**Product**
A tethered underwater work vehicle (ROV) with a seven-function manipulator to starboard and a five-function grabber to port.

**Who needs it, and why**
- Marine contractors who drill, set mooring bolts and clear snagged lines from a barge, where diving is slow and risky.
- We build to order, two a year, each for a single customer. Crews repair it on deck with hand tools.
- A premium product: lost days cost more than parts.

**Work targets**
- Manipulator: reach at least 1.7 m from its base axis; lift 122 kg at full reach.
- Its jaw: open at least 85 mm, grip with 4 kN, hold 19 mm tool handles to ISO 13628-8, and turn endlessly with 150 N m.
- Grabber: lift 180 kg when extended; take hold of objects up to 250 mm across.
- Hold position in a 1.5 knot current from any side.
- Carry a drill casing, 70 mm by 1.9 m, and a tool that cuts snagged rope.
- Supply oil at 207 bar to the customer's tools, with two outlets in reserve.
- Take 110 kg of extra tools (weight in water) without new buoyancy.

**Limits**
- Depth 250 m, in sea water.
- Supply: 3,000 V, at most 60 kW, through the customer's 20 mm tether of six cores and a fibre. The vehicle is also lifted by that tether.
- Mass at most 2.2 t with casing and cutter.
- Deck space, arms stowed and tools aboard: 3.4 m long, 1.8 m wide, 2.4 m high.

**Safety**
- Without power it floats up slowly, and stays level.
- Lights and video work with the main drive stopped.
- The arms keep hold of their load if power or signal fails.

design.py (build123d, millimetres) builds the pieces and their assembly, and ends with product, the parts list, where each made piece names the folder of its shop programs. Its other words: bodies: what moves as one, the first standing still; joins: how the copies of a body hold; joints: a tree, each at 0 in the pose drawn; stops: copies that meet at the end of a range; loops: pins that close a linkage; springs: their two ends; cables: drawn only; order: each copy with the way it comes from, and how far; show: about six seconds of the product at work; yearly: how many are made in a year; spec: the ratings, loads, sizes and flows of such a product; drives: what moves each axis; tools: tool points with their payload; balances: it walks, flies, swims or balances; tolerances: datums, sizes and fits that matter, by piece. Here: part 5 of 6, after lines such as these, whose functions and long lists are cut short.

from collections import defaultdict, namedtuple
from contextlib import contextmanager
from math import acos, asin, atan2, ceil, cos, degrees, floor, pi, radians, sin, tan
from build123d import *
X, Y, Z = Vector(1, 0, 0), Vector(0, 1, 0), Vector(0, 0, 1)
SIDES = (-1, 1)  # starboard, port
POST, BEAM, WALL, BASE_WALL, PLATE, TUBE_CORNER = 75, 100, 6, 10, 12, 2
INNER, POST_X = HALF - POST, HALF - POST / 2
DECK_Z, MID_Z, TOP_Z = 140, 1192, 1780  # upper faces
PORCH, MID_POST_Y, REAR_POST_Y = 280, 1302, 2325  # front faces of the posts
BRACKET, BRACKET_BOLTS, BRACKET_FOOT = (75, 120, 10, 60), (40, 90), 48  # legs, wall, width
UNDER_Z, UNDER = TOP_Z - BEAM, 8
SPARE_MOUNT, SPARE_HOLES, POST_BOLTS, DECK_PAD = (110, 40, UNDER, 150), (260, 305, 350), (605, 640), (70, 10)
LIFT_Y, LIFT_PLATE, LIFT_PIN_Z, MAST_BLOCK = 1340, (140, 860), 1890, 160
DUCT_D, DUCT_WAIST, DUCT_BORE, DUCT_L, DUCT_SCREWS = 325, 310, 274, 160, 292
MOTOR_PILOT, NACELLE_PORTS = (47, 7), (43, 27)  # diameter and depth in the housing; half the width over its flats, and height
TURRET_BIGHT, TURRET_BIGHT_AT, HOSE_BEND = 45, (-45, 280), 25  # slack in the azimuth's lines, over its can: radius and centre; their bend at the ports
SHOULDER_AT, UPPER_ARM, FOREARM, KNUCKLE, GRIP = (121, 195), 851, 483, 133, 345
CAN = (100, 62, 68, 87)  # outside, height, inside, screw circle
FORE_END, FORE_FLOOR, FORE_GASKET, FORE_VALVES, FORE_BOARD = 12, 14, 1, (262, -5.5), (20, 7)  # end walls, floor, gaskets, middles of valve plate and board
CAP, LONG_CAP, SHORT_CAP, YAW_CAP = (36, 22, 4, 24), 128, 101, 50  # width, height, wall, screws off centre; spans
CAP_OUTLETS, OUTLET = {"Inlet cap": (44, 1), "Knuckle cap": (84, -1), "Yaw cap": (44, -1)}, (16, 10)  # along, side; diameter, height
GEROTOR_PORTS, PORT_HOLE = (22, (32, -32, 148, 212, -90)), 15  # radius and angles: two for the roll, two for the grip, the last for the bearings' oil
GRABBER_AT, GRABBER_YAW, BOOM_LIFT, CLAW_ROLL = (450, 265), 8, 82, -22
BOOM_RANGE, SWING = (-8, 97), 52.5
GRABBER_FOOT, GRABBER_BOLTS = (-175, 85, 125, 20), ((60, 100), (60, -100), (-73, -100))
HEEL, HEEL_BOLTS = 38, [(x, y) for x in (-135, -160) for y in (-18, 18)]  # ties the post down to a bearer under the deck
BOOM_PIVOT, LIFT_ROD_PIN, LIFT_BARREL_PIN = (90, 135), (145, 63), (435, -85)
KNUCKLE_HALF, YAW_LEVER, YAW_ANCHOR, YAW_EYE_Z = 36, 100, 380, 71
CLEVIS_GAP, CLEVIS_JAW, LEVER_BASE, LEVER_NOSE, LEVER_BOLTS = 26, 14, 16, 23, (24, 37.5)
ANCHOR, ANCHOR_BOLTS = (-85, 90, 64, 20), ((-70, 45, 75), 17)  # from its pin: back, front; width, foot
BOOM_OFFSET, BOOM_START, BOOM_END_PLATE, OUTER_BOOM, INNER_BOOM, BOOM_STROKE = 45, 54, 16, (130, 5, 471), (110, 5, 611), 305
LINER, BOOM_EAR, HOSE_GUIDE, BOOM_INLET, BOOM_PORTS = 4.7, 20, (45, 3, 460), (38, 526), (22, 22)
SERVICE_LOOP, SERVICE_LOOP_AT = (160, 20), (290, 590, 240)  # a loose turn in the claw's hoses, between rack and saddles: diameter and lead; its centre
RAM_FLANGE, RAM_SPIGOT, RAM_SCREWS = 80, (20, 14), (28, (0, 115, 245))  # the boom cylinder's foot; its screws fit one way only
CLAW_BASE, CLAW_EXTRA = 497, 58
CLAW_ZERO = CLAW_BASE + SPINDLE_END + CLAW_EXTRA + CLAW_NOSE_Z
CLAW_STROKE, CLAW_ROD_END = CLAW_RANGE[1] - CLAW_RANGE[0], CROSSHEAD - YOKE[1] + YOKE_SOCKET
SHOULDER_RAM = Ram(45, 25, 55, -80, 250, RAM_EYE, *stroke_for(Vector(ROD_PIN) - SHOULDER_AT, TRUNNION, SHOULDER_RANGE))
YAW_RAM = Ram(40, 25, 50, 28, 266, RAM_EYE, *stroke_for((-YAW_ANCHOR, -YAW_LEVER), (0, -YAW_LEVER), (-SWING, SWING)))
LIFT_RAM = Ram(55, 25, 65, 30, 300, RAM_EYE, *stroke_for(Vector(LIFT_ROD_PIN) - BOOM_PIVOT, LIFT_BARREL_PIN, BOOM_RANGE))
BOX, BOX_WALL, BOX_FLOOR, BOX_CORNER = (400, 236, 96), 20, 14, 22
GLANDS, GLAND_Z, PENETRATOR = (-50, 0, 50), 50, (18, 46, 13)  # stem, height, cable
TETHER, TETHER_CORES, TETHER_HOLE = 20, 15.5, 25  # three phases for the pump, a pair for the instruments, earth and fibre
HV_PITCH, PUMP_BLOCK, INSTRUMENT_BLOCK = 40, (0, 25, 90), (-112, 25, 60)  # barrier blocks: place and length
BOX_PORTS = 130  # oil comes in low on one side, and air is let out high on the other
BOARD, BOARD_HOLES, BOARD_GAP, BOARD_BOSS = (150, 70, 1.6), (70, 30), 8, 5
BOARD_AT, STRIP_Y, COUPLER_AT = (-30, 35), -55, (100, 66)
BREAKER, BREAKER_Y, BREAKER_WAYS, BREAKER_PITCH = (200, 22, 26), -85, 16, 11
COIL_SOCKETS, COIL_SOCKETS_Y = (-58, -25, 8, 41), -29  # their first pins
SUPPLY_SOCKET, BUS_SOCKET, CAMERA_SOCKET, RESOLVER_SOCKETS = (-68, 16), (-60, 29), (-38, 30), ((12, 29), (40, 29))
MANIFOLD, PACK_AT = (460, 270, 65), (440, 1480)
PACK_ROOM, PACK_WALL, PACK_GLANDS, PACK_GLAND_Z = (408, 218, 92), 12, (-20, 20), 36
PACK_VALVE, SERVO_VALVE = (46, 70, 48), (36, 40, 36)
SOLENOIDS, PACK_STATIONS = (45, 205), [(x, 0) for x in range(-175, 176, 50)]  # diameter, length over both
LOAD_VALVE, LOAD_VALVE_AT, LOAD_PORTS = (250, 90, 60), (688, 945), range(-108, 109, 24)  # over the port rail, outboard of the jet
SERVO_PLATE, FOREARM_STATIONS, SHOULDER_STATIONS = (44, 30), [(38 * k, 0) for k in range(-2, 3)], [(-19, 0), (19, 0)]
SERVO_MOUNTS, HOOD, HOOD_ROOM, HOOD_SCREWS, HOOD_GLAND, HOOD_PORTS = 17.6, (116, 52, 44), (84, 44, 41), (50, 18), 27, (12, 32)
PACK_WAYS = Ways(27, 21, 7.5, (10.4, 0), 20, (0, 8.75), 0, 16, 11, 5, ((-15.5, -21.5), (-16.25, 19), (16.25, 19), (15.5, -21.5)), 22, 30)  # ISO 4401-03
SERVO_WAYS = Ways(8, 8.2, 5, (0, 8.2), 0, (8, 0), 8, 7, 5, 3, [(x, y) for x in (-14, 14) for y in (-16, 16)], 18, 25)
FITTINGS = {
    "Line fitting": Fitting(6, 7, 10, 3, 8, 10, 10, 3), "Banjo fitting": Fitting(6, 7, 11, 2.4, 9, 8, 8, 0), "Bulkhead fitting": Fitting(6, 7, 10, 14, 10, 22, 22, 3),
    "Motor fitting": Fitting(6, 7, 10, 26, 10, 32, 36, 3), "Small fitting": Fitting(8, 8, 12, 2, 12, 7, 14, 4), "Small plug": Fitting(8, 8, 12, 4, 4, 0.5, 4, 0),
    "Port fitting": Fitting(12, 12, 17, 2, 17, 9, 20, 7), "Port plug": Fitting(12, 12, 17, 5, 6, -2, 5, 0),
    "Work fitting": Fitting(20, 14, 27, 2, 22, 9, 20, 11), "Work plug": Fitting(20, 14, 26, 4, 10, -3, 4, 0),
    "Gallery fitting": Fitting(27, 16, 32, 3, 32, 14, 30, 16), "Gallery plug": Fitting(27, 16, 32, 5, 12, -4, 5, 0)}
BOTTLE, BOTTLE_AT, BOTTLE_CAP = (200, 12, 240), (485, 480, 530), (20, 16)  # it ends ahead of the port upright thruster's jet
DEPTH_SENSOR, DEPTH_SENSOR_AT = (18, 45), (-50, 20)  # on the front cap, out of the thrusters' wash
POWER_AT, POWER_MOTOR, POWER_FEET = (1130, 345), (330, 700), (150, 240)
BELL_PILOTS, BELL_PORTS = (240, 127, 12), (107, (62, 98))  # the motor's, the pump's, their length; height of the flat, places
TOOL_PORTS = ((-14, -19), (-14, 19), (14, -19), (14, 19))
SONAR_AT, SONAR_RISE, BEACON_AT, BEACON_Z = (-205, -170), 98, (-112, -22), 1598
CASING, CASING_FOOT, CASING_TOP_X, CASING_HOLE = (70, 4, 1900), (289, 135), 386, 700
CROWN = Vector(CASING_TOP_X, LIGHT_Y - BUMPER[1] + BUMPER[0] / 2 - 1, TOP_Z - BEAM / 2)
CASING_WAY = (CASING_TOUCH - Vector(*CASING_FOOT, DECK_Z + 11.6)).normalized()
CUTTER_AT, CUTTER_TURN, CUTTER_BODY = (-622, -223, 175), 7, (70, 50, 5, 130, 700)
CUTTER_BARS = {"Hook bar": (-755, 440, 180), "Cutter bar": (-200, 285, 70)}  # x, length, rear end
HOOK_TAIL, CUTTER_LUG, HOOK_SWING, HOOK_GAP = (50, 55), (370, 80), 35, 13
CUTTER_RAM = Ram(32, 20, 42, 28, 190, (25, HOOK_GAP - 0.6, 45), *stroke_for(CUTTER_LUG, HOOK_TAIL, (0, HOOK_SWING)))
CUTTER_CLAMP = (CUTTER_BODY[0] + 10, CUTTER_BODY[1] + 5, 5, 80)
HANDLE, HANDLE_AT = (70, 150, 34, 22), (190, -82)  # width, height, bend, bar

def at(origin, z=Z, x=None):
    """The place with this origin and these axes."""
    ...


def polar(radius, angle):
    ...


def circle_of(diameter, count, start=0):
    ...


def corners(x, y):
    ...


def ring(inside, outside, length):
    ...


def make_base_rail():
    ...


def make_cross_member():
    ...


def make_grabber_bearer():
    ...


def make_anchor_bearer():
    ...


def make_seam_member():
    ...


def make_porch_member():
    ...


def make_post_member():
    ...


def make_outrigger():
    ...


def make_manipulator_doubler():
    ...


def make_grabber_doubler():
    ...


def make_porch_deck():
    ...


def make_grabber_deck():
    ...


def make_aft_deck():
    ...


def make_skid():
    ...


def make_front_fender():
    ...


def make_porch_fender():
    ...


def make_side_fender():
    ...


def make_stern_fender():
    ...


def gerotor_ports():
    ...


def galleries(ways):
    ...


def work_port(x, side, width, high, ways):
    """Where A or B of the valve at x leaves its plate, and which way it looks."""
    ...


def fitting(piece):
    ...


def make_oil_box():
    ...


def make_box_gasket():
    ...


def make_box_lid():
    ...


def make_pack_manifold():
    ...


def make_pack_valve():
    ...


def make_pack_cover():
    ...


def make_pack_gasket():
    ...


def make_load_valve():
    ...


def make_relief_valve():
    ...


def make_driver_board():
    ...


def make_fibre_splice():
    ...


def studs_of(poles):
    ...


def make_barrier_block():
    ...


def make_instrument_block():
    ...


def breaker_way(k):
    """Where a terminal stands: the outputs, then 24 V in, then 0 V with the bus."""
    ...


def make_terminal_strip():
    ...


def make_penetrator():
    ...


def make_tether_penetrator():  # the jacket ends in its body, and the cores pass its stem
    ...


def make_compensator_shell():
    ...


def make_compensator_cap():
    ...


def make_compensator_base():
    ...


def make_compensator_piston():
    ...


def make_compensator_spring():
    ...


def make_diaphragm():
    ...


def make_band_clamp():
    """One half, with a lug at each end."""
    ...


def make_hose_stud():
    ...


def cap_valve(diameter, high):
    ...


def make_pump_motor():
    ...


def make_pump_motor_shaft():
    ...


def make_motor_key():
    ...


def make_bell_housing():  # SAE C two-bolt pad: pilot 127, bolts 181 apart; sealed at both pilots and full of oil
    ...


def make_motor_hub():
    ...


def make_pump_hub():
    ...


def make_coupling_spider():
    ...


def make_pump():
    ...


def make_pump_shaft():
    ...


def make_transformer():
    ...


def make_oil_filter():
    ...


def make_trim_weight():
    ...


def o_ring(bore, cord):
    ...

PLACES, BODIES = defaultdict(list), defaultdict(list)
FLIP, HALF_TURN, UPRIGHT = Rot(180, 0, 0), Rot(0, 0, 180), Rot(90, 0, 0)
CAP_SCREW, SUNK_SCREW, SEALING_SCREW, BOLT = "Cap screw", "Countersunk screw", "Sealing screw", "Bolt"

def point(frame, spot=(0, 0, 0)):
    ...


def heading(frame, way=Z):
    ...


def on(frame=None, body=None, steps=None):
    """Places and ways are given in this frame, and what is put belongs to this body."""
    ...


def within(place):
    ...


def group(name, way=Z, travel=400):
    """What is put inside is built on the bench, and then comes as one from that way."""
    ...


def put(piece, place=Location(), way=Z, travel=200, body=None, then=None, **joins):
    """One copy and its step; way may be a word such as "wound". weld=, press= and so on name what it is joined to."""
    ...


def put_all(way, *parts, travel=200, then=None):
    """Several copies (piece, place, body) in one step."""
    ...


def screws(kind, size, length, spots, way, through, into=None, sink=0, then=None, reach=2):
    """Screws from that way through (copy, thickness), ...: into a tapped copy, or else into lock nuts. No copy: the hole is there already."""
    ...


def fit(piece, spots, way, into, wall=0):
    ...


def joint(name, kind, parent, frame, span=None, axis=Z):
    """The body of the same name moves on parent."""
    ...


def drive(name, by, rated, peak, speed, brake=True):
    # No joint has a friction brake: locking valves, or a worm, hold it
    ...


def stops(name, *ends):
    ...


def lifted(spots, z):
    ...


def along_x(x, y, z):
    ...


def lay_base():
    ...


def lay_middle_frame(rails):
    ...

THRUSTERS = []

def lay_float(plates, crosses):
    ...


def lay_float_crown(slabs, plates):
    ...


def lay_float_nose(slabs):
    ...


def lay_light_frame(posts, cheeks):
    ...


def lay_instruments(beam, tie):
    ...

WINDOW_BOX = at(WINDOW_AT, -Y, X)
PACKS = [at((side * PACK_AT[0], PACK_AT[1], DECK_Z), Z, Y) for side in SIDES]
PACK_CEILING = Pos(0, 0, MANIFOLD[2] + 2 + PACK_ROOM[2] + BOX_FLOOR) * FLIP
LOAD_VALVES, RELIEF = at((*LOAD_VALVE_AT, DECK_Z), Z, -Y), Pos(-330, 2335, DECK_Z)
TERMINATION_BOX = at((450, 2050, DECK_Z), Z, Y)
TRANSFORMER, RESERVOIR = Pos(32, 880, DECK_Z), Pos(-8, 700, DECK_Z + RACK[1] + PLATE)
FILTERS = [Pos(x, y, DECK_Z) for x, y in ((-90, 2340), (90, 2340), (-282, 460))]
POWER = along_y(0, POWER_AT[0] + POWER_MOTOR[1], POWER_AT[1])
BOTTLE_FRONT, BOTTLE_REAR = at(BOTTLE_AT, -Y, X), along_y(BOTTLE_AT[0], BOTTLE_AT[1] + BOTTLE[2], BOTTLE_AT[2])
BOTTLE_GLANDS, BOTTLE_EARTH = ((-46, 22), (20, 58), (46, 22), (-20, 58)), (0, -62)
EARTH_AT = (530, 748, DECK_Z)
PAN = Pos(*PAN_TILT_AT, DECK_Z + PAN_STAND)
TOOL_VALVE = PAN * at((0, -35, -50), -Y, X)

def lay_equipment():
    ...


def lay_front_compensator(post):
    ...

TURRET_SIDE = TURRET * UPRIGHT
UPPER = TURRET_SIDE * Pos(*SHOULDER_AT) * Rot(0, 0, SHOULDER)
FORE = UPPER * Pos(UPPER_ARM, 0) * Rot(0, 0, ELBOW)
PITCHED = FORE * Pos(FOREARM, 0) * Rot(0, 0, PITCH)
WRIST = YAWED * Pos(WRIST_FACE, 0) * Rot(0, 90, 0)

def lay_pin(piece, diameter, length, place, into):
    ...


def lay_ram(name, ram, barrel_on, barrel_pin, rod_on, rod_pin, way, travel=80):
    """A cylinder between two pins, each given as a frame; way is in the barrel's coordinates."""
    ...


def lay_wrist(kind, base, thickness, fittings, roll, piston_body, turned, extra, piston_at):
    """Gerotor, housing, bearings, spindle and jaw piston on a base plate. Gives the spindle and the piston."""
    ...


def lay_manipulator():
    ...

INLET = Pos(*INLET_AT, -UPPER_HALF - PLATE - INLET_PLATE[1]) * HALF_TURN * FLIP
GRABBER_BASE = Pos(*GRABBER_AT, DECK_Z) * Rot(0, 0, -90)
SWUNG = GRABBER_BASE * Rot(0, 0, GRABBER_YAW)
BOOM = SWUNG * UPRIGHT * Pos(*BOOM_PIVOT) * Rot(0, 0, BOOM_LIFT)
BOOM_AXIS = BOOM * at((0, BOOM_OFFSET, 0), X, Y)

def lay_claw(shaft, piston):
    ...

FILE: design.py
def lay_boom():
    """Outer and inner boom with the wrist and claw. Gives the starboard ears, which the pins are screwed to."""
    top, inside = BOOM_START + OUTER_BOOM[2], OUTER_BOOM[0] / 2 - OUTER_BOOM[1]
    with on(BOOM_AXIS, "grabber shoulder"):
        outer = put("Outer boom", Pos(0, 0, BOOM_START))
        end = put("Boom end plate", Pos(0, 0, BOOM_START), -Z, weld=outer)
        flange = put("Boom flange", Pos(0, 0, top - PLATE), weld=outer)
        put("Hose guide", Pos(0, 92, top - PLATE) * FLIP, Y, weld=flange)
        with on(BOOM):
            for z in (-KNUCKLE_HALF - 0.3 - BOOM_EAR, KNUCKLE_HALF + 0.3):
                ears = put("Boom ear", Pos(0, 0, z), -X, weld=end), put("Lift ear", Pos(*LIFT_BARREL_PIN, z), -Y, weld=outer)
        fit("Small fitting", [(OUTER_BOOM[0] / 2, side * BOOM_PORTS[1], BOOM_START - BOOM_END_PLATE / 2) for side in SIDES], X, end)
        for k in range(4):
            put("Boom liner", Rot(0, 0, 90 * k) * at((inside, LINER / 2, top - OUTER_BOOM[2] / 2), -X, Y), travel=420)
        collar = put("Boom collar", Pos(0, 0, top))
        screws(CAP_SCREW, 6, 16, lifted(corners(52, 74), top + WALL), Z, [(collar, WALL)], flange)
        with on(body="boom extension"), group("inner boom", travel=450):
            base = put("Claw base", Pos(0, 0, CLAW_BASE))
            ram = put_all(-Z, ("Boom cylinder", at((0, 0, BOOM_START), X, Z), "grabber shoulder"), ("Boom cylinder rod", at((0, 0, CLAW_BASE - 20), X, Z)))
            screws(SUNK_SCREW, 12, 40, [(0, 0, CLAW_BASE)], Z, [(base, 20)], ram[1])
            put_all(-Z, *(("Swivel O ring", Pos(BOOM_PORTS[0], side * BOOM_PORTS[1], BOOM_START + 0.6), "grabber shoulder") for side in SIDES))
            with within(Pos(0, 0, CLAW_BASE)):
                shaft, piston = lay_wrist("Claw", base, 20, "Motor fitting", "claw roll", "claw", Rot(0, 0, CLAW_ROLL), CLAW_EXTRA, CLAW_ZERO + CLAW_ROD_END - CLAW_BASE)
            inner = put("Inner boom", Pos(0, 0, BOOM_START + 0.5), -Z, 600)
            put("Grommet", at((BOOM_INLET[0], INNER_BOOM[0] / 2, BOOM_START + 0.5 + BOOM_INLET[1]), Y), Y, press=inner)
            for side in SIDES:
                screws(SUNK_SCREW, 6, 16, [(side * INNER_BOOM[0] / 2, y, CLAW_BASE - 10) for y in (-18, 0, 18)], X * side, [(inner, INNER_BOOM[1] + 0.1)], base)
        screws(SUNK_SCREW, 8, 25, lifted([polar(RAM_SCREWS[0], angle) for angle in RAM_SCREWS[1]], BOOM_START - BOOM_END_PLATE), -Z, [(end, BOOM_END_PLATE)], ram[0])
    joint("boom extension", "slide", "grabber shoulder", BOOM_AXIS, (0, BOOM_STROKE))
    stops("boom extension", (0, ram), (BOOM_STROKE, ram))
    drive("boom extension", ram, 9000, 10100, 80)
    lay_claw(shaft, piston)
    return ears


def lay_grabber():
    thick = GRABBER_FOOT[3]
    with on(GRABBER_BASE):
        with group("grabber base", travel=100):
            foot, post = put("Grabber foot"), put("Grabber post")
            screws(SUNK_SCREW, 12, 40, [(-90, y, 0) for y in (-16, 16)], -Z, [(foot, thick)], post)
            with on(SWUNG, "grabber yaw"), group("grabber knuckle", X):
                knuckle = put("Grabber knuckle", UPRIGHT)
                for place, way in ((Pos(0, 0, thick + 0.2), -Z), (Pos(0, 0, 100.8), Z), (UPRIGHT * Pos(*BOOM_PIVOT, -KNUCKLE_HALF), Y),
                                   (UPRIGHT * Pos(*BOOM_PIVOT, KNUCKLE_HALF - 20), -Y)):
                    put("Bush 30", place, way, press=knuckle)
                lever = put("Yaw lever", way=-Y)
                face = -KNUCKLE_HALF - LEVER_BASE
                screws(CAP_SCREW, 12, 30, [(x, face, YAW_EYE_Z + z) for x, z in corners(*LEVER_BOLTS)], -Y, [(lever, LEVER_BASE)], knuckle, 7)
                put("Dowel 16x35", at((0, face - 1, YAW_EYE_Z), Y), -Y, press=[lever, knuckle])
            lay_pin("Yaw pin", 30, 144, Pos(0, 0, 146), post)
        for spot, into in zip(GRABBER_BOLTS, ("Grabber doubler-1", "Grabber doubler-1", "Post member-1")):
            screws(CAP_SCREW, 10, 35, [(*spot, thick)], Z, [(foot, thick), ("Grabber deck-1", PLATE)], into, 10)
        screws(BOLT, 10, 90, lifted(HEEL_BOLTS, thick + HEEL), Z, [(post, HEEL), (foot, thick), ("Grabber deck-1", PLATE)], "Grabber bearer-1")
        x, y = GRABBER_BOLTS[2]
        guard = put("Post bracket", at((x + BRACKET_FOOT, -y, thick), Y, -X))
        screws(BOLT, 10, 70, [(x, -y, thick + BRACKET[2])], Z, [(guard, BRACKET[2]), (foot, thick), ("Grabber deck-1", PLATE)], "Post member-1")
        with within(Pos(-YAW_ANCHOR, -YAW_LEVER)):
            anchor, (rows, beside) = put("Yaw anchor", travel=50), ANCHOR_BOLTS
            for xs, deck, into in ((rows[:1], "Aft deck-1", "Seam member-1"), (rows[1:], "Grabber deck-1", "Anchor bearer-1")):
                screws(CAP_SCREW, 12, 45, [(x, side * beside, ANCHOR[3]) for x in xs for side in SIDES], Z, [(anchor, ANCHOR[3]), (deck, PLATE)], into)
    pins = GRABBER_BASE * Pos(-YAW_ANCHOR, -YAW_LEVER, YAW_EYE_Z), SWUNG * Pos(0, -YAW_LEVER, YAW_EYE_Z)
    ram = lay_ram("Swing", YAW_RAM, "frame", pins[0], "grabber yaw", pins[1], -Y, 65)
    for frame, body, jaw, into in zip(pins, ("frame", "grabber yaw"), (ANCHOR[3], CLEVIS_JAW), (anchor, lever)):
        with on(frame, body):
            lay_pin("Rod pin", 20, 62, Pos(0, 0, CLEVIS_GAP / 2 + jaw) * Rot(0, 0, 90), into)
    joint("grabber yaw", "hinge", "frame", SWUNG, (-SWING - GRABBER_YAW, SWING - GRABBER_YAW))
    drive("grabber yaw", ram, 1000, 1500, 20)  # on the rod side, at mid swing; 800 at its end
    with on(SWUNG), group("boom", X, 300):
        ears = lay_boom()
    with on(BOOM, "grabber shoulder"):
        lay_pin("Boom pin", 30, 113, Pos(0, 0, KNUCKLE_HALF + 0.3 + BOOM_EAR), ears[0])
        ram = lay_ram("Lift", LIFT_RAM, "grabber shoulder", BOOM * Pos(*LIFT_BARREL_PIN), "grabber yaw", SWUNG * UPRIGHT * Pos(*LIFT_ROD_PIN), Y)
        lay_pin("Long pin", 20, 113, Pos(*LIFT_BARREL_PIN, KNUCKLE_HALF + 0.3 + BOOM_EAR), ears[1])
    with on(SWUNG * UPRIGHT, "grabber yaw"):
        lay_pin("Rod pin", 20, 62, Pos(*LIFT_ROD_PIN, KNUCKLE_HALF), knuckle)
    joint("grabber shoulder", "hinge", "grabber yaw", BOOM, [end - BOOM_LIFT for end in BOOM_RANGE])
    drive("grabber shoulder", ram, 2700, 2940, 20)  # fully down; 3,160 with the boom level


# ---------------------------------------------------------------- layout: what it carries


def lay_cargo(bumper):
    with within(Pos(POST_X, 152, DECK_Z)):
        screws(SUNK_SCREW, 8, 20, [(side * 22, 0, DECK_PAD[1]) for side in SIDES], Z, [(put("Deck pad"), DECK_PAD[1])], "Grabber deck-1")
    casing = put("Drill casing", at((*CASING_FOOT, DECK_Z + 11.6), CASING_WAY, Y.cross(CASING_WAY)), -Y, 700)
    put("Casing tie", Pos(CROWN), "tied", tie=[casing, bumper])
    bars = []
    for piece, (x, length, back) in CUTTER_BARS.items():
        bars.append(put(piece, Pos(x, back - length / 2, DECK_Z), -Y))
        screws(SUNK_SCREW, 8, 20, [(x, back - y, DECK_Z + 10) for y in (18, 48)], Z, [(bars[-1], 10)], "Porch deck-1")
    width, high, _, start, end = CUTTER_BODY
    with on(CUTTER):
        with group("cutter", -Y):
            body = put("Cutter body", along_x(start, 0, 0))
            anvil = put("Cutter anvil", way=-X, weld=body)
            put("Cutter grip", Pos(end - 115, 0, high / 2), weld=body)
            foot = put("Handle foot", Pos(HANDLE_AT[0], -55, -high / 2 - PLATE), -Z, weld=body)
            put("Cutter handle", Pos(*HANDLE_AT, -high / 2), weld=foot)
            lugs = [put("Cutter lug", Pos(0, 0, z), Y, weld=body) for z in (CLEVIS_GAP / 2, -CLEVIS_GAP / 2 - PLATE)]
            ram = lay_ram("Cutter", CUTTER_RAM, "frame", CUTTER * Pos(*CUTTER_LUG), "cutter", CUTTER * Pos(*HOOK_TAIL), -Y)
            lay_pin("Rod pin", 20, 62, Pos(*CUTTER_LUG, CLEVIS_GAP / 2 + PLATE), lugs[0])
            with on(body="cutter"):
                put_all(Z, *(("Hook sleeve", Pos(*spot, -HOOK_GAP / 2)) for spot in ((0, 0), HOOK_TAIL)))
                hooks = put("Cutter hook", Pos(0, 0, HOOK_GAP / 2)), put("Cutter hook", Pos(0, 0, -HOOK_GAP / 2 - PLATE), -Z)
                screws(BOLT, 20, 65, lifted(((0, 0), HOOK_TAIL), HOOK_GAP / 2 + PLATE), Z, [(hooks[0], PLATE), (None, HOOK_GAP), (hooks[1], PLATE)])
        joint("cutter", "hinge", "frame", CUTTER, (0, HOOK_SWING))
        drive("cutter", ram, 780, 850, 30)  # wide open; 1,100 shut
        clamp = put("Cutter clamp", at((425, width / 2 - CUTTER_CLAMP[0], high / 2 + 5), -X, Y))
        screws(BOLT, 10, 90, [(425, 0, high / 2 + 5)], Z, [(clamp, 5), (body, high), (bars[1], 10)])


CUTTER = Pos(*CUTTER_AT) * Rot(0, 0, CUTTER_TURN)

BASE_RAILS = lay_base()
lay_equipment()
POSTS, CORNER_PLATES, CROSS_BEAMS, LIFT_PLATES = lay_middle_frame(BASE_RAILS)
lay_front_compensator(POSTS[-1, PORCH])
lay_manipulator()
SLABS = lay_float(CORNER_PLATES, CROSS_BEAMS)
LIGHT_BEAMS = lay_light_frame(POSTS, LIFT_PLATES)
lay_float_nose(SLABS)
lay_float_crown(SLABS, CORNER_PLATES)
lay_grabber()
lay_cargo(lay_instruments(*LIGHT_BEAMS))


# ---------------------------------------------------------------- cables and hoses
# Hose ends and their elbows, reducers, tees, clips and the plugs of bought units are left out

CABLES = []
Way = namedtuple("Way", "body at heading")
BLACK, ORANGE, GREEN, GREY = "black rubber", "#ee5a1e rubber", "#6fd046 rubber", "#8d8a7a rubber"


def via(frame, spot=(0, 0, 0), way=Z, body="frame"):
    """A point of a run with its direction; at either end of a run, the direction points out of the port."""
    return Way(body, Vector(point(frame, spot)), Vector(heading(frame, way)) if way is not None else None)


def smooth(route):
    ways = [spot if isinstance(spot, Way) else Way("frame", Vector(spot), None) for spot in route]
    legs = [(b.at - a.at).normalized() for a, b in zip(ways, ways[1:])]
    return [way if way.heading is not None else way._replace(heading=(before + after).normalized()) for way, before, after in zip(ways, legs[:1] + legs, legs + legs[-1:])]


def backward(route):
    return [way._replace(heading=-way.heading) if isinstance(way, Way) and way.heading is not None else way for way in reversed(route)]


def cable(d, finish, start, route, end):
    """start and end are each a port, or a list of points from the port outward."""
    start, end = ([part] if isinstance(part, Way) else list(part) for part in (start, end))
    through = [[way.body, [round(v, 2) for v in way.at], [round(v, 4) for v in way.heading]] for way in smooth([*start, *route, *backward(end)])]
    CABLES.append({"d": d, "finish": finish, "through": through})


def loom(d, finish, starts, route, ends, nested=None):
    """Several lines that share a route, side by side. nested: diameter, start and end of a thinner one in the gap between the first two."""
    ways, count = smooth(route), len(starts)
    radius = 0.51 * d / sin(radians(180 / count))

    def strand(angle, offset):
        side, points = Plane((0, 0, 0), z_dir=ways[0].heading).x_dir.rotate(Axis((0, 0, 0), ways[0].heading), angle), []
        for way in ways:
            side = turned(side, points[-1].heading, way.heading) if points else side
            points.append(way._replace(at=way.at + side * offset))
        return points

    for k, (start, end) in enumerate(zip(starts, ends)):
        cable(d, finish if isinstance(finish, str) else finish[k], start, strand(360 * k / count, radius), end)
    if nested:
        thin, start, end = nested
        along, across = polar(radius, 180 / count)
        cable(thin, BLACK, start, strand(180 / count, along + (((d + thin) / 2) ** 2 - across**2) ** 0.5), end)


def turned(side, before, after):
    axis = before.cross(after)
    return side.rotate(Axis((0, 0, 0), axis), before.get_angle(after)) if axis.length > 0.001 else side


def gland(box, end, k):
    """The place of one of an oil box's penetrators."""
    return box * at((end * BOX[0] / 2, GLANDS[k], GLAND_Z), X * end)


def pack_gland(pack, k):
    return pack * PACK_CEILING * at((-PACK_ROOM[0] / 2 - PACK_WALL, PACK_GLANDS[k], PACK_GLAND_Z), -X)


def outward(penetrator):
    return [via(penetrator, (0, 0, z)) for z in (-PENETRATOR[0], PENETRATOR[1])]


def inward(penetrator):
    """Where a cable's jacket ends and its cores go on."""
    return via(penetrator, (0, 0, -PENETRATOR[0]), -Z)


def tail(penetrator):
    """A moulded tail that fills the penetrator; several leads branch from its end."""
    inner, outer = outward(penetrator)
    cable(PENETRATOR[2], BLACK, [inner, outer], [], [])
    return outer


def pole(box, k, side=1):
    return via(box, (17 * (k - 5.5), STRIP_Y + side * 16, BOX_FLOOR + 22), Y * side)


def oil_inlet(box):
    return via(box, (-BOX_PORTS, -BOX[1] / 2 - FITTINGS["Port fitting"].high, 26), -Y)


def work_ports(side, station):
    """A and B of a valve in the starboard or port pack; their hoses rise on either side of its cover."""
    mouths = [work_port(PACK_STATIONS[station][0], edge, *MANIFOLD[1:], PACK_WAYS) for edge in SIDES]
    return [[via(PACKS[side > 0], spot + way * (FITTINGS["Work fitting"].high + 5) + Z * rise) for rise in (0, 110)] for spot, way in mouths]


def nipples(piece, body="frame"):
    return [via(place, (0, 0, FITTINGS[piece].high), Z, body) for place in PLACES[piece]]


def coil_socket(board, k, body="frame"):
    """The two pins for a coil."""
    return [via(board, (COIL_SOCKETS[k // 4] + 5 * (k % 4) + pin, COIL_SOCKETS_Y, BOARD[2]), Z, body) for pin in (0, 2.5)]


def lamp_plug(number, body="frame"):
    return via(PLACES["Lamp"][number], (0, -15, -67), -Z, body)

def run_power():
    d, hv = PENETRATOR[2], TERMINATION_BOX
    fibre, mains, rail, trunk = (BOTTLE_REAR * Pos(x, y, BOTTLE_CAP[0]) for x, y in BOTTLE_GLANDS)
    tether, motor, transformer, optic = gland(hv, 1, 1), gland(hv, 1, 2), gland(hv, -1, 2), gland(hv, -1, 0)
    cable(TETHER, ORANGE, [via(Pos(0, LIFT_Y, z), way=-Z) for z in (LIFT_PIN_Z - 40, UNDER_Z - 10)],
          [(0, 1400, 1500), (60, 1440, 1260), (150, 1430, 1000), (330, 2000, 520), (440, 2370, 370), (450, 2400, 240)], [via(tether, (0, 0, z)) for z in (8, PENETRATOR[1])])
    cable(TETHER_CORES, ORANGE, [via(tether, (0, 0, z)) for z in (-PENETRATOR[0], 8)], [], [])
    cable(d, BLACK, outward(motor), [(330, 2370, 260), (230, 2000, 480), (100, 1400, 640)], via(POWER, (0, POWER_MOTOR[0] / 2 + 30, 90 - POWER_MOTOR[1]), Y))
    cable(d, BLACK, outward(transformer), [(330, 1770, 230), (225, 1600, 420), (200, 1100, 480), (100, 960, 515)], via(TRANSFORMER, (40, 30, 330)))
    for entry in (tether, motor):
        for y in studs_of(3):
            cable(5, ORANGE, inward(entry), [], [via(hv, (PUMP_BLOCK[0] + x, PUMP_BLOCK[1] + y, BOX_FLOOR + 38), X) for x in (4, 50)])
    for y in studs_of(2):  # the instruments' pair passes over the pump's block to studs of its own
        x, y = INSTRUMENT_BLOCK[0], INSTRUMENT_BLOCK[1] + y
        cable(3.5, GREY, inward(tether), [via(hv, (side * PUMP_BLOCK[2] / 2, y, BOX_FLOOR + 68), -X) for side in (1, -1)], via(hv, (x + 4, y, BOX_FLOOR + 38), X))
        cable(3.5, GREY, inward(transformer), [], [via(hv, (x - reach, y, BOX_FLOOR + 38), -X) for reach in (4, 30)])
    for entry, end in ((tether, 1), (motor, 1), (transformer, -1)):
        cable(4, GREEN, inward(entry), [via(hv, (-148, 40, 82), X - Y / 2), via(hv, (0, -25, 84), X)] * (end < 0), via(hv, (100, -13, BOX_FLOOR + 2)))
    for entry, end in ((tether, 1), (optic, -1)):
        cable(2, GREEN, inward(entry), [], via(hv, (end * 60, -68, BOX_FLOOR + 13), X * end))
    branch = tail(fibre)
    cable(d, GREEN, outward(optic), [(560, 1770, 230), (640, 1600, 400), (600, 1100, 520)], branch)
    cable(d, BLACK, via(TRANSFORMER, (80, -30, 330)), [(170, 830, 590), (340, 785, 620), (460, 835, 610)], outward(mains))
    cable(d, BLACK, outward(rail), [(440, 826, 550), (345, 770, 545), (320, 520, 600)], outward(gland(WINDOW_BOX, 1, 0)))
    cable(d, BLACK, outward(trunk), [(520, 835, 645), (440, 780, 680), (335, 520, 690)], outward(gland(WINDOW_BOX, 1, 1)))
    for entry, finish, spot in ((fibre, GREEN, (-40, 22, -69)), (trunk, GREY, (-15, 42, -69))):  # to the multiplexer
        cable(4, finish, inward(entry), [], via(BOTTLE_REAR, spot))
    cable(6, BLACK, inward(mains), [via(BOTTLE_REAR, spot, None) for spot in ((40, 62, -60), (72, 20, -105))], via(BOTTLE_REAR, (50, -25, -140), X))
    cable(6, ORANGE, inward(rail), [via(BOTTLE_REAR, (46, 22, -18), -Z), via(BOTTLE_REAR, (76, 0, -58), None)], via(BOTTLE_REAR, (50, -28, -80), X))
    cable(4, ORANGE, via(BOTTLE_REAR, (-50, -25, -124), -X), [via(BOTTLE_REAR, (-74, 0, -124), Y)], via(BOTTLE_REAR, (-50, 25, -124), -X))
    cable(4, GREY, [via(BOTTLE_FRONT, (*DEPTH_SENSOR_AT, z), -Z) for z in (BOTTLE_CAP[0] - 12, -BOTTLE_CAP[1])], [], via(BOTTLE_REAR, (20, 30, -179), -Z))  # the depth sensor's supply and bus
    x, y = BOTTLE_EARTH
    cable(3, GREEN, inward(mains), [via(BOTTLE_REAR, spot, None) for spot in ((25, 56, -24), (76, 0, -30), (50, -56, -28))], via(BOTTLE_REAR, (x + 7, y, -BOTTLE_CAP[1] - 2), X))
    cable(5, GREEN, via(BOTTLE_REAR, (x, y - 7, BOTTLE_CAP[0] + 3), -Y), [], via(Pos(EARTH_AT), (-7, 0, 2)))

    cable(d, BLACK, outward(gland(WINDOW_BOX, -1, 0)), [(-300, 520, 620), (-330, 850, 520), (-410, 1100, 330)], outward(pack_gland(PACKS[0], 1)))
    cable(d, BLACK, outward(pack_gland(PACKS[0], 0)), [(-380, 1120, 260), (0, 1090, 200), (350, 1120, 260)], outward(pack_gland(PACKS[1], 0)))
    ceilings, top = [pack * PACK_CEILING for pack in PACKS], BOX_FLOOR + BOARD_GAP + BOARD[2]
    for pack, ceiling, board, entries in zip(PACKS, ceilings, PLACES["Driver board"], ((0, 1), (0,))):
        for k in entries:
            cable(6, BLACK, inward(pack_gland(pack, k)), [], pole(ceiling, k))
        for k, (x, side) in enumerate((x, side) for x, _ in PACK_STATIONS for side in SIDES):
            for pin, finish, shift in zip(coil_socket(board, k), (ORANGE, BLACK), SIDES):
                cable(1.5, finish, pin, [via(pack, (0.8 * x + shift, side * 36, MANIFOLD[2] + PACK_VALVE[2] + 9), None)],
                      via(pack, (x + shift, side * 84, MANIFOLD[2] + PACK_VALVE[2] - 1), Z - Y * side))
    for box in (WINDOW_BOX, *ceilings):
        for k, finish, socket in ((2, GREEN, BUS_SOCKET), (3, ORANGE, SUPPLY_SOCKET)):
            spot = Vector(*BOARD_AT, top) + socket
            cable(3, finish, pole(box, k), [via(box, spot + (5, -22, 22), Y)], via(box, spot))
    for k in range(4, 8):  # the lamps' and instruments' enable lines
        cable(1.5, BLACK, coil_socket(PLACES["Driver board"][2], k)[1], [], pole(WINDOW_BOX, k))
    for end, k, number in ((-1, 0, 0), (-1, 1, 0), (-1, 2, 1), (1, 0, 11), (1, 2, 10)):  # 0 V and the bus
        cable(6, BLACK, inward(gland(WINDOW_BOX, end, k)), [via(WINDOW_BOX, (end * 125, -15, 42), None)], pole(WINDOW_BOX, number))
    terminals = [via(WINDOW_BOX, (breaker_way(k), BREAKER_Y, BOX_FLOOR + BREAKER[2] + 4)) for k in range(BREAKER_WAYS + 2)]
    cable(5, ORANGE, inward(gland(WINDOW_BOX, 1, 0)), [via(WINDOW_BOX, (115, -76, 66), None)], terminals[-2])
    cable(3, BLACK, terminals[-1], [], via(WINDOW_BOX, (breaker_way(BREAKER_WAYS + 1), STRIP_Y, BOX_FLOOR + 30)))
    branches = [(-1, 0)] * 2 + [(-1, 1)] + [(-1, 2)] * 8 + [(1, 2)] * 3  # a core of its own for each pack, the arm, each unit on the light frame and each on the pan and tilt
    for n, (terminal, (end, k)) in enumerate(zip(terminals, branches)):
        lane = [via(WINDOW_BOX, (x, BREAKER_Y, 56 + 2.2 * n), X * end) for x in (breaker_way(n) + end * 12, end * 125)]
        cable(2, ORANGE, terminal, [*lane, via(WINDOW_BOX, (end * 155, GLANDS[k] - 18, 54 + 2 * n), None)], inward(gland(WINDOW_BOX, end, k)))
    over_strip = [via(WINDOW_BOX, (breaker_way(len(branches)) - 12, STRIP_Y, 56), -X), via(WINDOW_BOX, (-30, STRIP_Y + 30, 52), Y - X - Z)]
    cable(2, ORANGE, terminals[len(branches)], over_strip, pole(WINDOW_BOX, 3))  # 24 V for the box's own board
    for end, k in ((-1, 1), (-1, 2), (1, 1), (1, 2)):  # video and sonar: from the arm, the light frame and the pan and tilt, and on to the bottle
        cable(4, GREY, inward(gland(WINDOW_BOX, end, k)), [via(WINDOW_BOX, (COUPLER_AT[0] + end * 45, 30 + 15 * k, 62), None)],
              via(WINDOW_BOX, (COUPLER_AT[0] + end * 10 * k, COUPLER_AT[1], BOX_FLOOR + 22)))
    for finish, shift in ((GREEN, 0), (ORANGE, 14)):  # the reservoir's level and temperature; they join the fibre in one moulded tail
        route = [(-85, 400, 1015), (-15, 350, 990), (30, 320, 890), (-5, 320, 730), (-10, 345, 575), (45, 365, 440), (160, 390, 340), (285, 560, 350), (355, 760, 390), (570, 875, 480)]
        cable(16 - shift / 2, finish, via(RESERVOIR, (-50, -170, 160 + shift), -Y), [(x + shift, y, z + shift / 2) for x, y, z in route], branch)


def run_instruments():
    sonar = Pos(*SONAR_AT, UNDER_Z - UNDER)
    over = [(-330, -130, 1650), (-300, -40, 1540), (-185, 40, 1340), (-135, 160, 1240)]
    leads = [
        (ORANGE, [lamp_plug(1), (-480, -90, 1680), *over]),
        (BLACK, [lamp_plug(2), *((x - 10, y + 5, z - 12) for x, y, z in over[1:])]),
        (ORANGE, [via(PLACES["Small camera"][0], (0, 0, -50), -Z), (-430, -125, 1660), (-330, -50, 1520), (-200, 40, 1320), (-170, 200, 1200)]),
        (BLACK, [via(Pos(*BEACON_AT, BEACON_Z), way=-Z), (-130, 30, 1380), (-120, 170, 1255)]),
        (BLACK, [via(sonar, (20, 32, -216), -Z), (-165, 20, 1345), (-130, 165, 1225)]),
        (ORANGE, [via(sonar, (46, 0, SONAR_RISE + 20), X, "sonar pan"), (-30, -180, 1790), (35, -170, 1655), (35, -110, 1555), (12, 0, 1425), (-15, 80, 1315), (-75, 200, 1235)]),
        (BLACK, [via(PLACES["Main camera"][0], (0, 0, -25), -Z), (25, 50, 1370), (-60, 200, 1235)]),
        (BLACK, [lamp_plug(3), (215, -100, 1640), (165, -90, 1530), (100, -40, 1430), (25, 70, 1335), (-60, 215, 1215)]),
    ]
    loom(9, [finish for finish, _ in leads], [lead for _, lead in leads], [(-130, 315, 1140), (-125, 360, 1020), (-170, 370, 900), (-285, 420, 815)], [tail(gland(WINDOW_BOX, -1, 2))] * 8)
    ends = [[via(PAN, (0, 33, 12), Y)], [via(PLACES["Pilot camera"][0], (0, 0, -70), -Z, "camera tilt")], [lamp_plug(0, "camera tilt"), (-40, 400, 420)]]
    arc = [(315, 400, 820), (150, 370, 875), (0, 365, 872), (-155, 355, 830), (-270, 360, 705), (-325, 350, 495), (-295, 345, 340), (-190, 370, 270)]
    loom(11, BLACK, [tail(gland(WINDOW_BOX, 1, 2))] * 3, arc, ends)


def run_hydraulics():
    tops = [via(frame, (0, 0, 265)) for frame in FILTERS]
    cable(52, BLACK, via(RESERVOIR, (0, 230, 110), Y), [(0, 1300, 880), (0, 1950, 700)], via(PLACES["Pump"][0], (0, 125, -130), Y))
    cable(36, BLACK, via(FILTERS[2], (0, 42, 60), Y), [(-260, 640, 380), (-230, 800, 850)], via(RESERVOIR, (-115, 130, 128), -X))
    for side, pack, top, housing in zip(SIDES, PACKS, tops, FILTERS):
        cable(24, BLACK, via(PLACES["Pump"][0], (-side * 12, 125, -220), Y), [(side * 50, 2250, 580)], top)
        back, feed = (via(pack, (end * (MANIFOLD[0] / 2 + FITTINGS["Gallery fitting"].high + 8), y, z), way) for end, (y, z), way in zip(SIDES, galleries(PACK_WAYS), (-X, Z)))
        cable(24, BLACK, via(housing, (side * 42, 0, 70), X * side), [(side * 215, 2250, 250), (side * 225, 1900, 340), (side * 340, 1770, 360)], feed)
        across = [(400, 1120, 185), (200, 1075, 260), (-200, 1075, 300)] if side > 0 else [(-420, 1100, 170)]
        cable(24, BLACK, back, [*across, (-360 + side * 30, 850, 260), (-390 + side * 20, 560, 210)], via(FILTERS[2], (-42, 0, 50 + side * 22), -X))
    cable(24, BLACK, via(PLACES["Pump"][0], (-25, 112, -220), -X), [(-200, 2230, 500), (-310, 2400, 380)], via(RELIEF, (0, 35, 45), Y + Z))
    cable(30, BLACK, via(RELIEF, (-40, 0, 45), Z - X), [(-400, 2330, 520), (-250, 1950, 740), (-120, 1300, 900)], via(RESERVOIR, (-65, 230, 150), Y))
    ports = [[via(frame, (x, 0, -PLATE - 149), -Z) for x in (-22, 22)] for frame in THRUSTERS]
    for k, side in enumerate(SIDES):
        bight = [(520, 1450, 520), (620, 1100, 610), (640, 680, 670), (651, 565, 771), (672, 555, 910), (670, 610, 1025), (705, 780, 1040), (680, 860, 960), (615, 815, 905)]
        loom(20, BLACK, work_ports(side, 5), [(side * x, y, z) for x, y, z in bight], ports[k])
        loom(15, BLACK, work_ports(side, 7), [(side * 500, 1670, 540), (side * 625, 1760, 820)], ports[k + 2])
        loom(15, BLACK, work_ports(side, 6), [(side * 420, 1540, 580), (side * 380, 1100, 780)], ports[k + 4])
    loom(15, BLACK, work_ports(-1, 4), [(-380, 1560, 640), (-120, 2000, 800)], ports[6])
    # Case drains, straight to the reservoir: the pump's, and one for the thrusters of each side
    tees = [via(Pos(side * 150, 1420, 960), way=Z) for side in SIDES]
    notch = [(150, 380, 1040), (60, 325, 1140), (10, 350, 1225), *(via(Pos(0, y, MID_Z + 30), way=Y) for y in (480, 1150)), (-85, 1270, 1170), (-90, 1340, 1050)]
    loom(14, BLACK, [via(RESERVOIR, (45, -170, z), -Y) for z in (105, 125, 145)], notch, [*tees, [via(PLACES["Pump"][0], (45, 93, -95), Y), (-90, 1800, 720)]])
    for frame in THRUSTERS:
        cable(10, BLACK, [via(frame, (0, 26, -PLATE - z), -Z) for z in (145, 190)], [], backward([tees[frame.position.X > 1]]))
    couplers = [via(TOOL_VALVE, (x, y, 105)) for x, y in TOOL_PORTS]
    loom(12, BLACK, work_ports(-1, 1), [(-340, 1250, 430), (-245, 1120, 330), (-235, 950, 175), (-230, 620, 165), (-205, 460, 165), (-60, 420, 165), (110, 330, 190), (120, 130, 220)], couplers[2:])
    coil = [(-25, 60, 230), (-90, 45, 215), (-125, 130, 180), (-105, 260, 180), (-190, 380, 175), (-330, 385, 165), (-420, 310, 158), (-385, 200, 158), (-230, 150, 158), (-125, 250, 158), (-200, 355, 200),
            (-330, 350, 195), (-375, 270, 185), (-280, 195, 185), (-130, 150, 205), (10, 30, 235), (130, -70, 265), (185, -125, 205), (205, -220, 60), (215, -370, 16), (140, -455, 16),
            (20, -425, 16), (-80, -315, 35), (-120, -170, 75), (-145, -65, 175), (-205, -20, 265)]
    loom(12, GREY, couplers[:2], coil, [[via(PLACES["Cutter cylinder"][0], (x, -y, y), Z - Y, "cutter barrel") for y in (15, 50)] for x in (42, 150)])


def run_compensation():
    """Five closed circuits, none of which meets the working oil."""
    packs, termination, motor, bearings, front = ([via(frame, (0, 0, 30)) for frame in PLACES["Hose stud"][k:k + 2]] for k in range(0, 10, 2))
    inlet = (PACK_ROOM[0] / 2 + PACK_WALL + FITTINGS["Port fitting"].high, 0, MANIFOLD[2] + 72)
    cable(10, BLACK, packs[0], [(-540, 1830, 540), (-450, 1790, 330)], via(PACKS[0], inlet, X))
    cable(10, BLACK, packs[1], [(-400, 1880, 640), (0, 1800, 600), (400, 1800, 400)], via(PACKS[1], inlet, X))
    cable(10, BLACK, termination[0], [(-450, 2280, 660), (250, 2290, 640), (620, 2050, 330), (640, 1930, 210)], oil_inlet(TERMINATION_BOX))
    cable(10, BLACK, termination[1], [(-440, 2050, 650), (-200, 1600, 580), (-90, 1050, 505)], via(TRANSFORMER, (-80, -60, 330)))
    cable(10, BLACK, motor[0], [(-240, 2000, 670)], via(POWER, (-60, 154, -110), Y))
    cable(10, BLACK, motor[1], [(-240, 2040, 600), (-70, 1935, 580)], via(POWER, (0, BELL_PORTS[0] + FITTINGS["Port fitting"].high, BELL_PORTS[1][1]), Y))
    cable(10, BLACK, front[0], [(-600, 400, 850), (-570, 470, 720), (-400, 470, 580), (-170, 470, 500)], oil_inlet(WINDOW_BOX))
    x, z = NACELLE_PORTS[0] + FITTINGS["Small fitting"].high, NACELLE_PORTS[1]
    ring_main = [bearings[0]]
    for k in (2, 4, 0, 1, 5, 3, 6):
        ring_main += [[via(THRUSTERS[k], (side * x, 0, z), X * side), *(via(THRUSTERS[k], (side * (x + 22), 0, v), -Z) for v in (z - 24, -150))] for side in SIDES]
    over_rack = [(-250, 1100, 740), (300, 1100, 740)]
    for k, (start, end) in enumerate(zip(ring_main[::2], [*ring_main[1::2], bearings[1]])):
        cable(6, BLACK, start, over_rack * (k == 3), end)
    return [front[1], (-525, 410, 825), (-500, 520, 660), (-250, 680, 560), (190, 720, 520), (270, 740, 380)]


def run_manipulator():
    """Pressure, return and the bus run inside the links and through the hollow shafts to the valves in the forearm; thin lines go on to the wrist."""
    # A tube of its own, open through the potted gland, joins the front compensator to the forearm; a tee feeds the valve hood, and a line from the forearm the wrist's bearings.
    inlet = UPPER * INLET
    coil = [(-640 + 5 * k - 80 * sin(radians(90 * k)), 640 - 11 * k, 345 + 2 * k - 165 * cos(radians(90 * k))) for k in range(1, 12)]
    hank = [(-560, 1180, 400), (-610, 1000, 220), (-620, 760, 170), *coil, (-400, 330, 310), (-350, 200, 320), (-425, 140, 350)]
    cable(6, "#f0a040 rubber", [], [via(THRUSTERS[0], (0, -DUCT_WAIST / 2, DUCT_L / 2), -Y), (-398, 335, 325)], [])  # shock cord that carries the slack
    starts = [*work_ports(-1, 0), [*outward(gland(WINDOW_BOX, -1, 1)), (-320, 540, 660), (-400, 1000, 580), (-480, 1260, 520)]]
    splices = [via(inlet, (44 + x, 55, OUTLET[1] + 6 + z), Y, "shoulder") for x, z in circle_of(15.4, 3)]
    make_up = via(inlet, (44, 42, OUTLET[1] + 14), Y, "shoulder")
    stud = [via(PLACES["Hose stud"][-1], (0, 0, 30)), (-575, 400, 870), (-590, 470, 740), (-590, 700, 600), (-575, 1150, 540), (-540, 1250, 470)]
    loom(13, BLACK, starts, [*hank, via(inlet, (100, 112, 22), -X, "shoulder")], splices, (6, stud, make_up))

    def under_cap(piece, number, body, start, end, down=6):
        frame, way = PLACES[piece][number], 1 if end > start else -1
        return [via(frame, (start, 0, -6), Z, body), *(via(frame, (x, 0, 12), X * way, body) for x in (start + 19 * way, end - 19 * way)), via(frame, (end, 0, -down), -Z, body)]

    valves, board, second = PLACES["Arm manifold"][0], PLACES["Servo board"][0], PLACES["Shoulder manifold"][0]
    port = FITTINGS["Small fitting"].high

    def inside(*spots):
        return [via(FORE, spot, None, "elbow") for spot in spots]

    def banjo(k, way=Y):
        """The outlet of the forearm's work port k, counted from the elbow."""
        x = FORE_VALVES[0] + FOREARM_STATIONS[k // 2][0] + SIDES[k % 2] * SERVO_WAYS.mouth
        return via(FORE, Vector(x, -21, FORE_VALVES[1] + 26) + way * 5, way, "elbow")

    route = [via(inlet, (44, 16, OUTLET[1]), -Y, "shoulder"), via(inlet, (22, 0, 12), -X, "shoulder"), *(via(inlet, (0, 0, z), -Z, "shoulder") for z in (-7, -13)),
             *(via(UPPER, spot, None, "shoulder") for spot in ((300, 56, -36), (480, 88, -36), (680, 92, -34))),
             *under_cap("Long cap", 0, "shoulder", LONG_CAP, 0), *under_cap("Long cap", 1, "elbow", 0, LONG_CAP), via(FORE, (LONG_CAP, 0, -32), Z, "elbow")]
    ends = [[via(valves, (-100 - port, y, z), -X, "elbow"), *inside((120, -16, -y / 2 - 4))] for y, z in galleries(SERVO_WAYS)]
    loom(6, BLACK, backward(splices), route, [*ends, [via(board, (*SUPPLY_SOCKET, BOARD[2]), Z, "elbow"), via(FORE, (170, -4, 19), -X, "elbow")]],
         (3, backward([make_up]), inside((LONG_CAP, 14, -12))))
    cable(3, BLACK, via(UPPER, (300, 56, -36), X, "shoulder"), [], via(PLACES["Valve hood"][0], (HOOD[0] / 2 + port, 0, HOOD_PORTS[0]), X, "shoulder"))
    vanes = nipples("Bulkhead fitting", "elbow")
    for start, route, end in ((banjo(0, -X), [], 0), (banjo(1), [(165, 12, 18)], 1), (banjo(8), [(355, 22, 18)], 2), (banjo(9, X), [], 3)):
        cable(5, BLACK, start, inside(*route), vanes[end])
    for k, place in enumerate(PLACES["Servo valve"][:5]):
        for pin, finish, x in zip(coil_socket(board, k, "elbow"), (ORANGE, BLACK), (-2, 2)):
            cable(1.2, finish, pin, [via(place, (x, -10, SERVO_VALVE[2] + 12 - k), None, "elbow")], via(place, (x, 0, SERVO_VALVE[2]), Z, "elbow"))
    hood = [via(PLACES["Valve hood"][0], (-x / 2, 0, HOOD_GLAND), -X, "shoulder") for x in (HOOD_ROOM[0], HOOD[0])]
    cable(13.5, BLACK, hood, [], via(UPPER, (680, 92, -34), -X, "shoulder"))
    for k, (place, side) in enumerate(zip(PLACES["Servo valve"][5:], SIDES), 5):
        for pin, finish, z in zip(coil_socket(board, k, "elbow"), (ORANGE, BLACK), (26, 29)):
            cable(1.2, finish, pin, inside((230, 20, z - 4), (170, 8, z - 10)), via(FORE, (LONG_CAP, 0, -26), -Z, "elbow"))
            cable(1.2, finish, backward(hood[:1]), [via(second, (-33, side * 16, SERVO_PLATE[1] + z), None, "shoulder")], via(place, (0, side * 13, z), Y * side - X * 2, "shoulder"))
    for socket, piece, span, x in ((RESOLVER_SOCKETS[0], "Long cap", LONG_CAP, LONG_CAP + 25), (RESOLVER_SOCKETS[1], "Short cap", SHORT_CAP, FOREARM - SHORT_CAP - 25)):  # resolver leads
        way = [via(FORE, (x, -5, 20), None, "elbow"), *(spot._replace(at=spot.at + Vector(heading(FORE, -Y)) * 5.3) for spot in under_cap(piece, 1, "elbow", span, 13, 0))]
        cable(2, GREY, [via(board, (*socket, BOARD[2]), Z, "elbow"), via(board, (socket[0] + (12 if x > 250 else -12), socket[1] - 10, 15), None, "elbow")], way, [])
    for y, z in galleries(SERVO_WAYS):
        cable(6, BLACK, via(UPPER, (680, 92, -34), -X, "shoulder"), [], via(second, (-HOOD[0] / 2 - port, y, z), -X, "shoulder"))
    ports = nipples("Line fitting", "shoulder")[4:8]

    def slack(z):
        """An upright bight, tied nowhere, which the upper arm draws in over its hub as it goes down."""
        return [via(TURRET_SIDE, Vector(*TURRET_BIGHT_AT, z) + polar(TURRET_BIGHT, angle), polar(1, angle + 90), "azimuth") for angle in (0, 90, 180)]

    route = [*(via(UPPER, spot, None, "shoulder") for spot in ((470, 80, 38), (300, 58, 25), (110, 32, 20), (50, 50, 20), (25, 100, 20))), *slack(20)]
    ends = [[way, way._replace(at=way.at + (way.heading + Z) * HOSE_BEND, heading=Z)] for way in nipples("Line fitting", "azimuth")[1::-1]]
    loom(6, BLACK, ports[2:], route, ends)
    down = [via(UPPER, spot, None, "shoulder") for spot in ((560, 102, -40), (300, 62, -20), (110, 32, -20), (50, 50, -20), (25, 100, -20))]
    for can, bight in zip(PLACES["Resolver can"], (slack(-20), [via(TURRET_SIDE, (-10, 215, -70), None, "azimuth")])):  # potted into the cans
        cable(5, BLACK, via(UPPER, (680, 92, -34), -X, "shoulder"), [*down, *bight], via(can, (-CAN[2] / 2, 0, 32), -X, "azimuth"))
    for start, x in zip(ports[:2], (-55, 215)):
        cable(6, BLACK, start, [via(UPPER, (520, 45, 40), None, "shoulder")], via(PLACES["Shoulder cylinder"][0], (x, -SHOULDER_RAM.d / 2, 0), -Y, "shoulder barrel"))

    lanes = [[via(FORE, (x, 29 - 4.5 * k, 18), X, "elbow") for x in (225 + 15 * k, 345)] for k in range(8)]
    starts = [[banjo(k), *lanes[k]] for k in range(2, 8)]
    starts[4:4] = [via(board, (*CAMERA_SOCKET, BOARD[2]), Z, "elbow"), *inside((260, -34, 26), (345, -12, 28))], inside((372, 20, 10))  # the camera's lead; oil for the wrist's bearings
    knuckle, yaw = PLACES["Knuckle cap"][0], PLACES["Yaw cap"][0]
    route = [*(via(FORE, (FOREARM - SHORT_CAP, 0, z), -Z, "elbow") for z in (-10, -32)), *under_cap("Short cap", 1, "elbow", SHORT_CAP, 0), *under_cap("Knuckle cap", 0, "wrist pitch", 0, 75)[:3]]
    onward = [via(knuckle, (84, -16, OUTLET[1]), -Y, "wrist pitch"), via(PITCHED, (87, -66, 62), None, "wrist pitch"), via(yaw, (44, -16, OUTLET[1]), Y, "wrist pitch"),
              via(yaw, (22, 0, 12), -X, "wrist pitch"), via(yaw, (0, 0, -6), -Z, "wrist pitch"), *under_cap("Short cap", 0, "wrist yaw", 0, SHORT_CAP + 3),
              via(WRIST, (-14, 0, -16), X, "wrist yaw")]
    motor, banjo = [], FITTINGS["Banjo fitting"]
    for port in map(Vector, gerotor_ports()):  # the banjos point into the base's window, so nothing stands out behind it; the two nearest lines take a turn there
        way = -port.normalized() if port.X > -1 else X
        bight = [(Vector(14, 0, -10 + port.Y / 6), -Y * port.Y), (Vector(0, -0.8 * port.Y, -16 + port.Y / 6), -X)] if port.X < -1 else []
        motor.append([via(WRIST, spot, onto, "wrist yaw") for spot, onto in ((port + way * banjo.flats / 2 - Z * 5, way), *bight)])
    camera = [via(WRIST, (-102, 0, -8), -Z, "wrist yaw"), via(WRIST, (-60, 70, -25), None, "wrist yaw"), via(WRIST, (0, 58, -16), -Y, "wrist yaw"), via(WRIST, (0, 12, -16), -Y, "wrist yaw")]
    loom(4, BLACK, starts[:6], route + onward, [*motor[:4], camera, motor[4]])
    loom(4, BLACK, starts[6:], route, nipples("Line fitting", "wrist pitch")[2:4])


def run_grabber(compensation):
    swing, lift, held = PLACES["Swing cylinder"][0], PLACES["Lift cylinder"][0], []
    for k in range(5):  # each function passes its counterbalance valves
        pair = LOAD_PORTS[2 * k:2 * k + 2]
        loom(10, BLACK, work_ports(1, k), [(590, 1230, 400 + 22 * k), via(LOAD_VALVES, (sum(pair) / 2 - 50, 0, 190 + 12 * k), None)], [via(LOAD_VALVES, (x, 20, LOAD_VALVE[2])) for x in pair])
        held.append([via(LOAD_VALVES, (x, -LOAD_VALVE[1] / 2, 40), -Y) for x in pair])
    loom(10, BLACK, held[0], [(585, 800, 195), (430, 770, 250), (335, 700, 310)], [via(swing, (x, 0, YAW_RAM.d / 2), Z, "swing barrel") for x in (55, 235)])
    guard = [(632, 255, 215), (625, 245, 310), (592, 245, 440)]
    cable(42, "#3a3a3c rubber", [], guard, [])  # spiral guard

    def on_boom(spot, way=None):
        return via(BOOM_AXIS, spot, way, "grabber shoulder")

    back, y = [], BOOM_PORTS[1]
    for side in SIDES:
        back.append([on_boom((OUTER_BOOM[0] / 2 + FITTINGS["Small fitting"].high, side * y, BOOM_START - BOOM_END_PLATE / 2), X), on_boom((125 + side * 7, -35, 80)),
                     on_boom((92 - side * 7, -70, 220)), on_boom((67 - side * 7, -95, 370), Z), on_boom((17 + side * 4, -88, 450), -X)])
    route = [(590, 780, 225), (575, 690, 240), (578, 560, 235), (600, 430, 175), *guard, on_boom((-30, -110, 270))]
    loom(12, BLACK, [*held[4], held[3][1]], route, [*back, [*(via(lift, (75, 0, -z), -Z, "lift barrel") for z in (LIFT_RAM.d / 2, 62)), via(lift, (100, -12, -100), None, "lift barrel")]])
    cable(18, BLACK, held[3][0], [(560, 800, 260), (490, 690, 280), (480, 560, 285), (400, 490, 310), (290, 420, 280), (300, 220, 190)], via(lift, (260, 0, LIFT_RAM.d / 2), Z, "lift barrel"))
    top = BOOM_START + OUTER_BOOM[2]
    x, z = BOOM_INLET[0], BOOM_START + 0.5 + BOOM_INLET[1]
    across, lead = SERVICE_LOOP  # it closes as the boom draws the hoses through the guide, and opens as they come back; they are tied only aft of it
    coil = [Vector(SERVICE_LOOP_AT) + (-lead * k / 8, *polar(across / 2, 90 + 45 * k)) for k in range(9)]
    slack = [coil[0] + Y * across / 2, *coil, (270, 520, 300), (285, 400, 470), (290, 340, 330)]
    guided = [on_boom((0, 92, v), Z) for v in (40, top + 12)]
    onward = [via(BOOM_AXIS, spot, way, "boom extension") for spot, way in (
        ((x, 78, z), -Y), ((x, 52, z), -Y), ((x + 4, 38, z - 24), -Z), ((x + 4, 42, CLAW_BASE - 30), -Z))]
    motor, nose = [], CLAW_BASE - FITTINGS["Motor fitting"].high
    for port, angle in zip(gerotor_ports(), GEROTOR_PORTS[1]):  # from the base's cut corner round the rod, each to its own fitting
        swing = angle - 45
        bight = [(*polar(36, 45 + part * swing), nose - 14 - abs(swing) / 16) for part in ((0.75, 0.4) if abs(swing) > 90 else (0.6,))]
        motor.append([via(BOOM_AXIS, (*port, nose), -Z, "boom extension"), *(via(BOOM_AXIS, spot, None, "boom extension") for spot in bight)])
    starts = [[port, (580, 795, 310 + 5 * k), (400, 760, 330 + 5 * k)] for k, port in enumerate((*held[1], *held[2]))]
    loom(4.5, BLACK, [*starts, compensation], slack + guided + onward, motor)


run_power()
run_manipulator()
run_instruments()
run_hydraulics()
run_grabber(run_compensation())


# ---------------------------------------------------------------- assembly


def copies(piece, shape):
    return [place * shape for place in PLACES[piece]]


if __name__ == "__main__":
    assembly = Compound(children=[
        *copies("Base rail", make_base_rail()),  # Base rail
        *copies("Porch member", make_porch_member()),  # Porch member
        *copies("Post member", make_post_member()),  # Post member
        *copies("Seam member", make_seam_member()),  # Seam member
        *copies("Cross member", make_cross_member()),  # Cross member
        *copies("Outrigger", make_outrigger()),  # Outrigger
        *copies("Grabber bearer", make_grabber_bearer()),  # Grabber bearer
        *copies("Anchor bearer", make_anchor_bearer()),  # Anchor bearer
        *copies("Manipulator doubler", make_manipulator_doubler()),  # Manipulator doubler
        *copies("Grabber doubler", make_grabber_doubler()),  # Grabber doubler
        *copies("Porch deck", make_porch_deck()),  # Porch deck
        *copies("Grabber deck", make_grabber_deck()),  # Grabber deck
        *copies("Aft deck", make_aft_deck()),  # Aft deck
        *copies("Trim weight", make_trim_weight()),  # Trim weight
        *copies("Skid", make_skid()),  # Skid
        *copies("Side fender", make_side_fender()),  # Side fender
        *copies("Porch fender", make_porch_fender()),  # Porch fender
        *copies("Front fender", make_front_fender()),  # Front fender
        *copies("Stern fender", make_stern_fender()),  # Stern fender
        *copies("Pump motor", make_pump_motor()),  # Pump motor
        *copies("Pump motor shaft", make_pump_motor_shaft()),  # Pump motor shaft
        *copies("Bell O ring", o_ring(235.2, 3)),  # Bell O ring
        *copies("Motor key", make_motor_key()),  # Motor key
        *copies("Motor hub", make_motor_hub()),  # Motor hub
        *copies("Coupling spider", make_coupling_spider()),  # Coupling spider
        *copies("Pump hub", make_pump_hub()),  # Pump hub
        *copies("Pump O ring", o_ring(122.2, 3)),  # Pump O ring
        *copies("Bell housing", make_bell_housing()),  # Bell housing
        *copies("Pump", make_pump()),  # Pump
        *copies("Pump shaft", make_pump_shaft()),  # Pump shaft
        *copies("Pack manifold", make_pack_manifold()),  # Pack manifold
        *copies("Gallery plug", fitting("Gallery plug")),  # Gallery plug
        *copies("Gallery fitting", fitting("Gallery fitting")),  # Gallery fitting
        *copies("Pack valve", make_pack_valve()),  # Pack valve
        *copies("Work fitting", fitting("Work fitting")),  # Work fitting
        *copies("Work plug", fitting("Work plug")),  # Work plug
        *copies("Pack gasket", make_pack_gasket()),  # Pack gasket
        *copies("Pack cover", make_pack_cover()),  # Pack cover

        *copies("Board spacer", ring(3.2, 6, BOARD_GAP)),  # Board spacer
        *copies("Driver board", make_driver_board()),  # Driver board
        *copies("Terminal strip", make_terminal_strip()),  # Terminal strip
        *copies("Port fitting", fitting("Port fitting")),  # Port fitting
        *copies("Port plug", fitting("Port plug")),  # Port plug
        *copies("Penetrator", make_penetrator()),  # Penetrator
        *copies("Load valve", make_load_valve()),  # Load valve
        *copies("Relief valve", make_relief_valve()),  # Relief valve
        *copies("Earth lug", ring(6.4, 14, 2)),  # Earth lug
        *copies("Oil box", make_oil_box()),  # Oil box
        *copies("Power penetrator", make_penetrator()),  # Power penetrator
        *copies("Tether penetrator", make_tether_penetrator()),  # Tether penetrator
        *copies("Box gasket", make_box_gasket()),  # Box gasket
        *copies("Barrier block", make_barrier_block()),  # Barrier block
        *copies("Instrument block", make_instrument_block()),  # Instrument block
        *copies("Fibre splice", make_fibre_splice()),  # Fibre splice
        *copies("Box lid", make_box_lid()),  # Box lid
        *copies("Transformer", make_transformer()),  # Transformer
        *copies("Oil filter", make_oil_filter()),  # Oil filter
        *copies("Compensator shell", make_compensator_shell()),  # Compensator shell
        *copies("Compensator base", make_compensator_base()),  # Compensator base
        *copies("Compensator spring", make_compensator_spring()),  # Compensator spring
        *copies("Compensator piston", make_compensator_piston()),  # Compensator piston
        *copies("Diaphragm", make_diaphragm()),  # Diaphragm
        *copies("Compensator cap", make_compensator_cap()),  # Compensator cap
        *copies("Band clamp", make_band_clamp()),  # Band clamp
        *copies("Hose stud", make_hose_stud()),  # Hose stud
        *copies("Fill coupler", cap_valve(14, 36)),  # Fill coupler
